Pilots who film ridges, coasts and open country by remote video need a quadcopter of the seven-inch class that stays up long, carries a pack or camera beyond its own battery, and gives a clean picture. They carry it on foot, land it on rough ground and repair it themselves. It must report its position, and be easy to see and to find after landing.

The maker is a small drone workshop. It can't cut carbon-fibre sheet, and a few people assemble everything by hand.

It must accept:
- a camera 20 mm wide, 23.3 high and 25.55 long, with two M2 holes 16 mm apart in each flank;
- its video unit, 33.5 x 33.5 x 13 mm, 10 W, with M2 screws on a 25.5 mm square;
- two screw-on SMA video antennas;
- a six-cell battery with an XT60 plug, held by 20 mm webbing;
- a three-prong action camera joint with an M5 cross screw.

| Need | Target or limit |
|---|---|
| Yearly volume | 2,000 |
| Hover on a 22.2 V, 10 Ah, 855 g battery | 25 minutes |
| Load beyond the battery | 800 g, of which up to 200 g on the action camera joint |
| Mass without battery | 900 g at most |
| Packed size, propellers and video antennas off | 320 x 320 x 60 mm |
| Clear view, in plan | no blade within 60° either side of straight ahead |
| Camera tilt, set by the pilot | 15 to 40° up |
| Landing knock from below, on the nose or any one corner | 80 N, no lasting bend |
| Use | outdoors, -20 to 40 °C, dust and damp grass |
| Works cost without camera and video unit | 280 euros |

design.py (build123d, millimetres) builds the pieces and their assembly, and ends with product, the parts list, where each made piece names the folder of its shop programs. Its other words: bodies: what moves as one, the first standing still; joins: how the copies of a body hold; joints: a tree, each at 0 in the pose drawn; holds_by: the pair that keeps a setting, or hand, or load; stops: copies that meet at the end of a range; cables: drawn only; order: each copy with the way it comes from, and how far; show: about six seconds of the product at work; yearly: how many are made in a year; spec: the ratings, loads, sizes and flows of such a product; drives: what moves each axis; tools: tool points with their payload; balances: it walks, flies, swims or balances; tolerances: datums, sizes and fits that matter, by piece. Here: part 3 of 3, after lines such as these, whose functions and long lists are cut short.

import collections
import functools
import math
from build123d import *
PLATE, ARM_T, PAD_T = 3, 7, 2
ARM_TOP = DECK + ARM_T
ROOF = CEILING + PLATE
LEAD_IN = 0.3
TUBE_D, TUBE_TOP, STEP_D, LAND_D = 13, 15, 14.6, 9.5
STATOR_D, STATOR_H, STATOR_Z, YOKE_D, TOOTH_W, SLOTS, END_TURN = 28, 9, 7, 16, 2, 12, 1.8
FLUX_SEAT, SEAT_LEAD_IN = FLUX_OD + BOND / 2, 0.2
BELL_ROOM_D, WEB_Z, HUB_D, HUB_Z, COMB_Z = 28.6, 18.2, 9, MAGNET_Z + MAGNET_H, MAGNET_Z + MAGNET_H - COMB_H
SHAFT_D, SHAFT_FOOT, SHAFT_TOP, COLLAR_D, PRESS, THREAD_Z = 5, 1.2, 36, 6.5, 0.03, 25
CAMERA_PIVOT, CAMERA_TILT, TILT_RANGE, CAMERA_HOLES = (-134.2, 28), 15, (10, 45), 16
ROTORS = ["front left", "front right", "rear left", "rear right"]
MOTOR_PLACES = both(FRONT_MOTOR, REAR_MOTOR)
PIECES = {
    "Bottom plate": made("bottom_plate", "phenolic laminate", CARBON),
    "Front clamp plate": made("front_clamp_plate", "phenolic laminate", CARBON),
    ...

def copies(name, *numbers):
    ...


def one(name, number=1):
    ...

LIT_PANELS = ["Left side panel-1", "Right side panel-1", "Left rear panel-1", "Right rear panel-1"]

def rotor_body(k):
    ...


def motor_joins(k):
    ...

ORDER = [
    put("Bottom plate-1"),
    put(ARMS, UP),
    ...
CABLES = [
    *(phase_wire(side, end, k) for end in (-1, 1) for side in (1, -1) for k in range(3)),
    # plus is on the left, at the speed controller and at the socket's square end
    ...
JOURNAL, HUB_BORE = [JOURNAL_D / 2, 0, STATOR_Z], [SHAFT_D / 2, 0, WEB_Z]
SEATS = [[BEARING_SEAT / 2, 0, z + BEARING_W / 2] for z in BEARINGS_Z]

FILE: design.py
TOLERANCES = {
    "Motor shaft": {"datums": [[COLLAR_D / 2 - LEAD_IN, 0, TUBE_TOP], JOURNAL],
                    "features": [{"at": JOURNAL, "size": "h5", "ra": 0.4}, {"at": [(SHAFT_D + PRESS) / 2, 0, WEB_Z], "size": "js5", "ra": 0.4}]},
    "Motor bell": {"datums": [[HUB_D / 2 - 1, 0, HUB_Z], HUB_BORE], "features": [{"at": HUB_BORE, "size": "H6"}, {"at": [FLUX_SEAT / 2, 0, STATOR_Z + 2], "size": "H7"}]},
    "Motor base": {"datums": [[TUBE_D / 2, 0, 0], SEATS[0]], "features": [{"at": at, "size": "JS6", "ra": 0.8} for at in SEATS]},
}
SPIN = dict(zip((f"{name} rotor" for name in ROTORS), (1, -1, -1, 1)))

product = {
    "name": "7-inch long range FPV quadcopter drone",
    "yearly": 2000,
    "pieces": PIECES,
    "bodies": {"frame": ["Bottom plate-1"], **{f"{name} bell": rotor_body(k) for k, name in enumerate(ROTORS)}, "camera": ["Camera-1", "Camera lens-1", *copies("Small screw", 1, 2, 3, 4)]},
    "joins": [
        *(join for k in range(4) for join in motor_joins(k)),
        *([one("Press nut", n), plate, "press"] for n, plate in enumerate(["Front clamp plate-1"] * 4 + ["Rear clamp plate-1"] * 4 + ["Top plate-1"] * 2 + ["Front clamp plate-1"] * 2, 1)),
        *([one("Threaded insert", n), LIT_PANELS[(n - 1) % 2], "press"] for n in (1, 2, 3, 4)),  # melted in
        # light boards and pads hold by adhesive tape; the pad on the video unit keeps its upper liner, and the top plate squeezes it by a third
        *([board, panel, "glue"] for board, panel in zip(copies("Side light board", 1, 2) + copies("Rear light board", 1, 2), LIT_PANELS)),
        *([one("Foam pad", n), other, "glue"] for n, pair in enumerate((("GPS cradle-1", "GPS receiver-1"), ("Bottom plate-1", "Control receiver-1"), ("Rear clamp plate-1", "Capacitor-1"), ("Video unit-1",)), 1) for other in pair),
        *([pad, "Heat spreader-1", "glue"] for pad in copies("Thermal pad", 1, 2)),
        ["Battery pad-1", "Top plate-1", "glue"], ["Buzzer-1", "Bottom plate-1", "glue"], ["Camera lens-1", "Camera-1", "glue"], ["Chin guard-1", "Crossbar-1", "press"],
        ["Long dipole antenna-1", "Tail block-1", "snap"], ["Short dipole antenna-1", "Tail block-1", "snap"], ["Mount nut-1", "Accessory mount-1", "press"],
    ],
    "joints": [
        *({"name": f"{name} rotor", "type": "hinge", "on": "frame", "moves": f"{name} bell", "at": [*place, ARM_TOP + STATOR_Z], "axis": [0, 0, 1]} for name, place in zip(ROTORS, MOTOR_PLACES)),
        {"name": "camera tilt", "type": "hinge", "on": "frame", "moves": "camera", "at": [0, *CAMERA_PIVOT], "axis": [-1, 0, 0], "range": [t - CAMERA_TILT for t in TILT_RANGE],
         "holds_by": ["Left camera insert-1", "Camera-1"]},  # four screws squeeze both inserts against the camera
    ],
    "stops": [{"joint": "camera tilt", "at": t - CAMERA_TILT, "between": [one("Small screw", 3), "Left camera insert-1"]} for t in TILT_RANGE],
    # 7.6 mN m an ampere: 25 A lasting, 46 A at the peak; 19,000 rpm under the propeller
    "drives": [{"joint": joint, "by": [one("Motor stator", k + 1), one("Rotor flux ring", k + 1)], "rated": 0.19, "peak": 0.35, "speed": 19000 * 6} for k, joint in enumerate(SPIN)],
    "tools": [{"on": "Battery pad-1", "at": [0, 0, ROOF + PAD_T], "payload_kg": 0.855 + 0.8}],
    "balances": True,
    "cables": CABLES,
    "order": ORDER,
    "show": [
        {"move": {"camera tilt": 30}, "seconds": 0.8},
        {"move": {"camera tilt": 5, **{joint: 360 * way for joint, way in SPIN.items()}}, "seconds": 1.4},
        {"light": True, "move": {joint: 4320 * way for joint, way in SPIN.items()}, "seconds": 3.8, "steady": True},
    ],
    "tolerances": TOLERANCES,
    "spec": {"grams": 815, "volts": 22.2, "watts": 544, "use": "outdoor", "celsius": [-20, 40]},
}
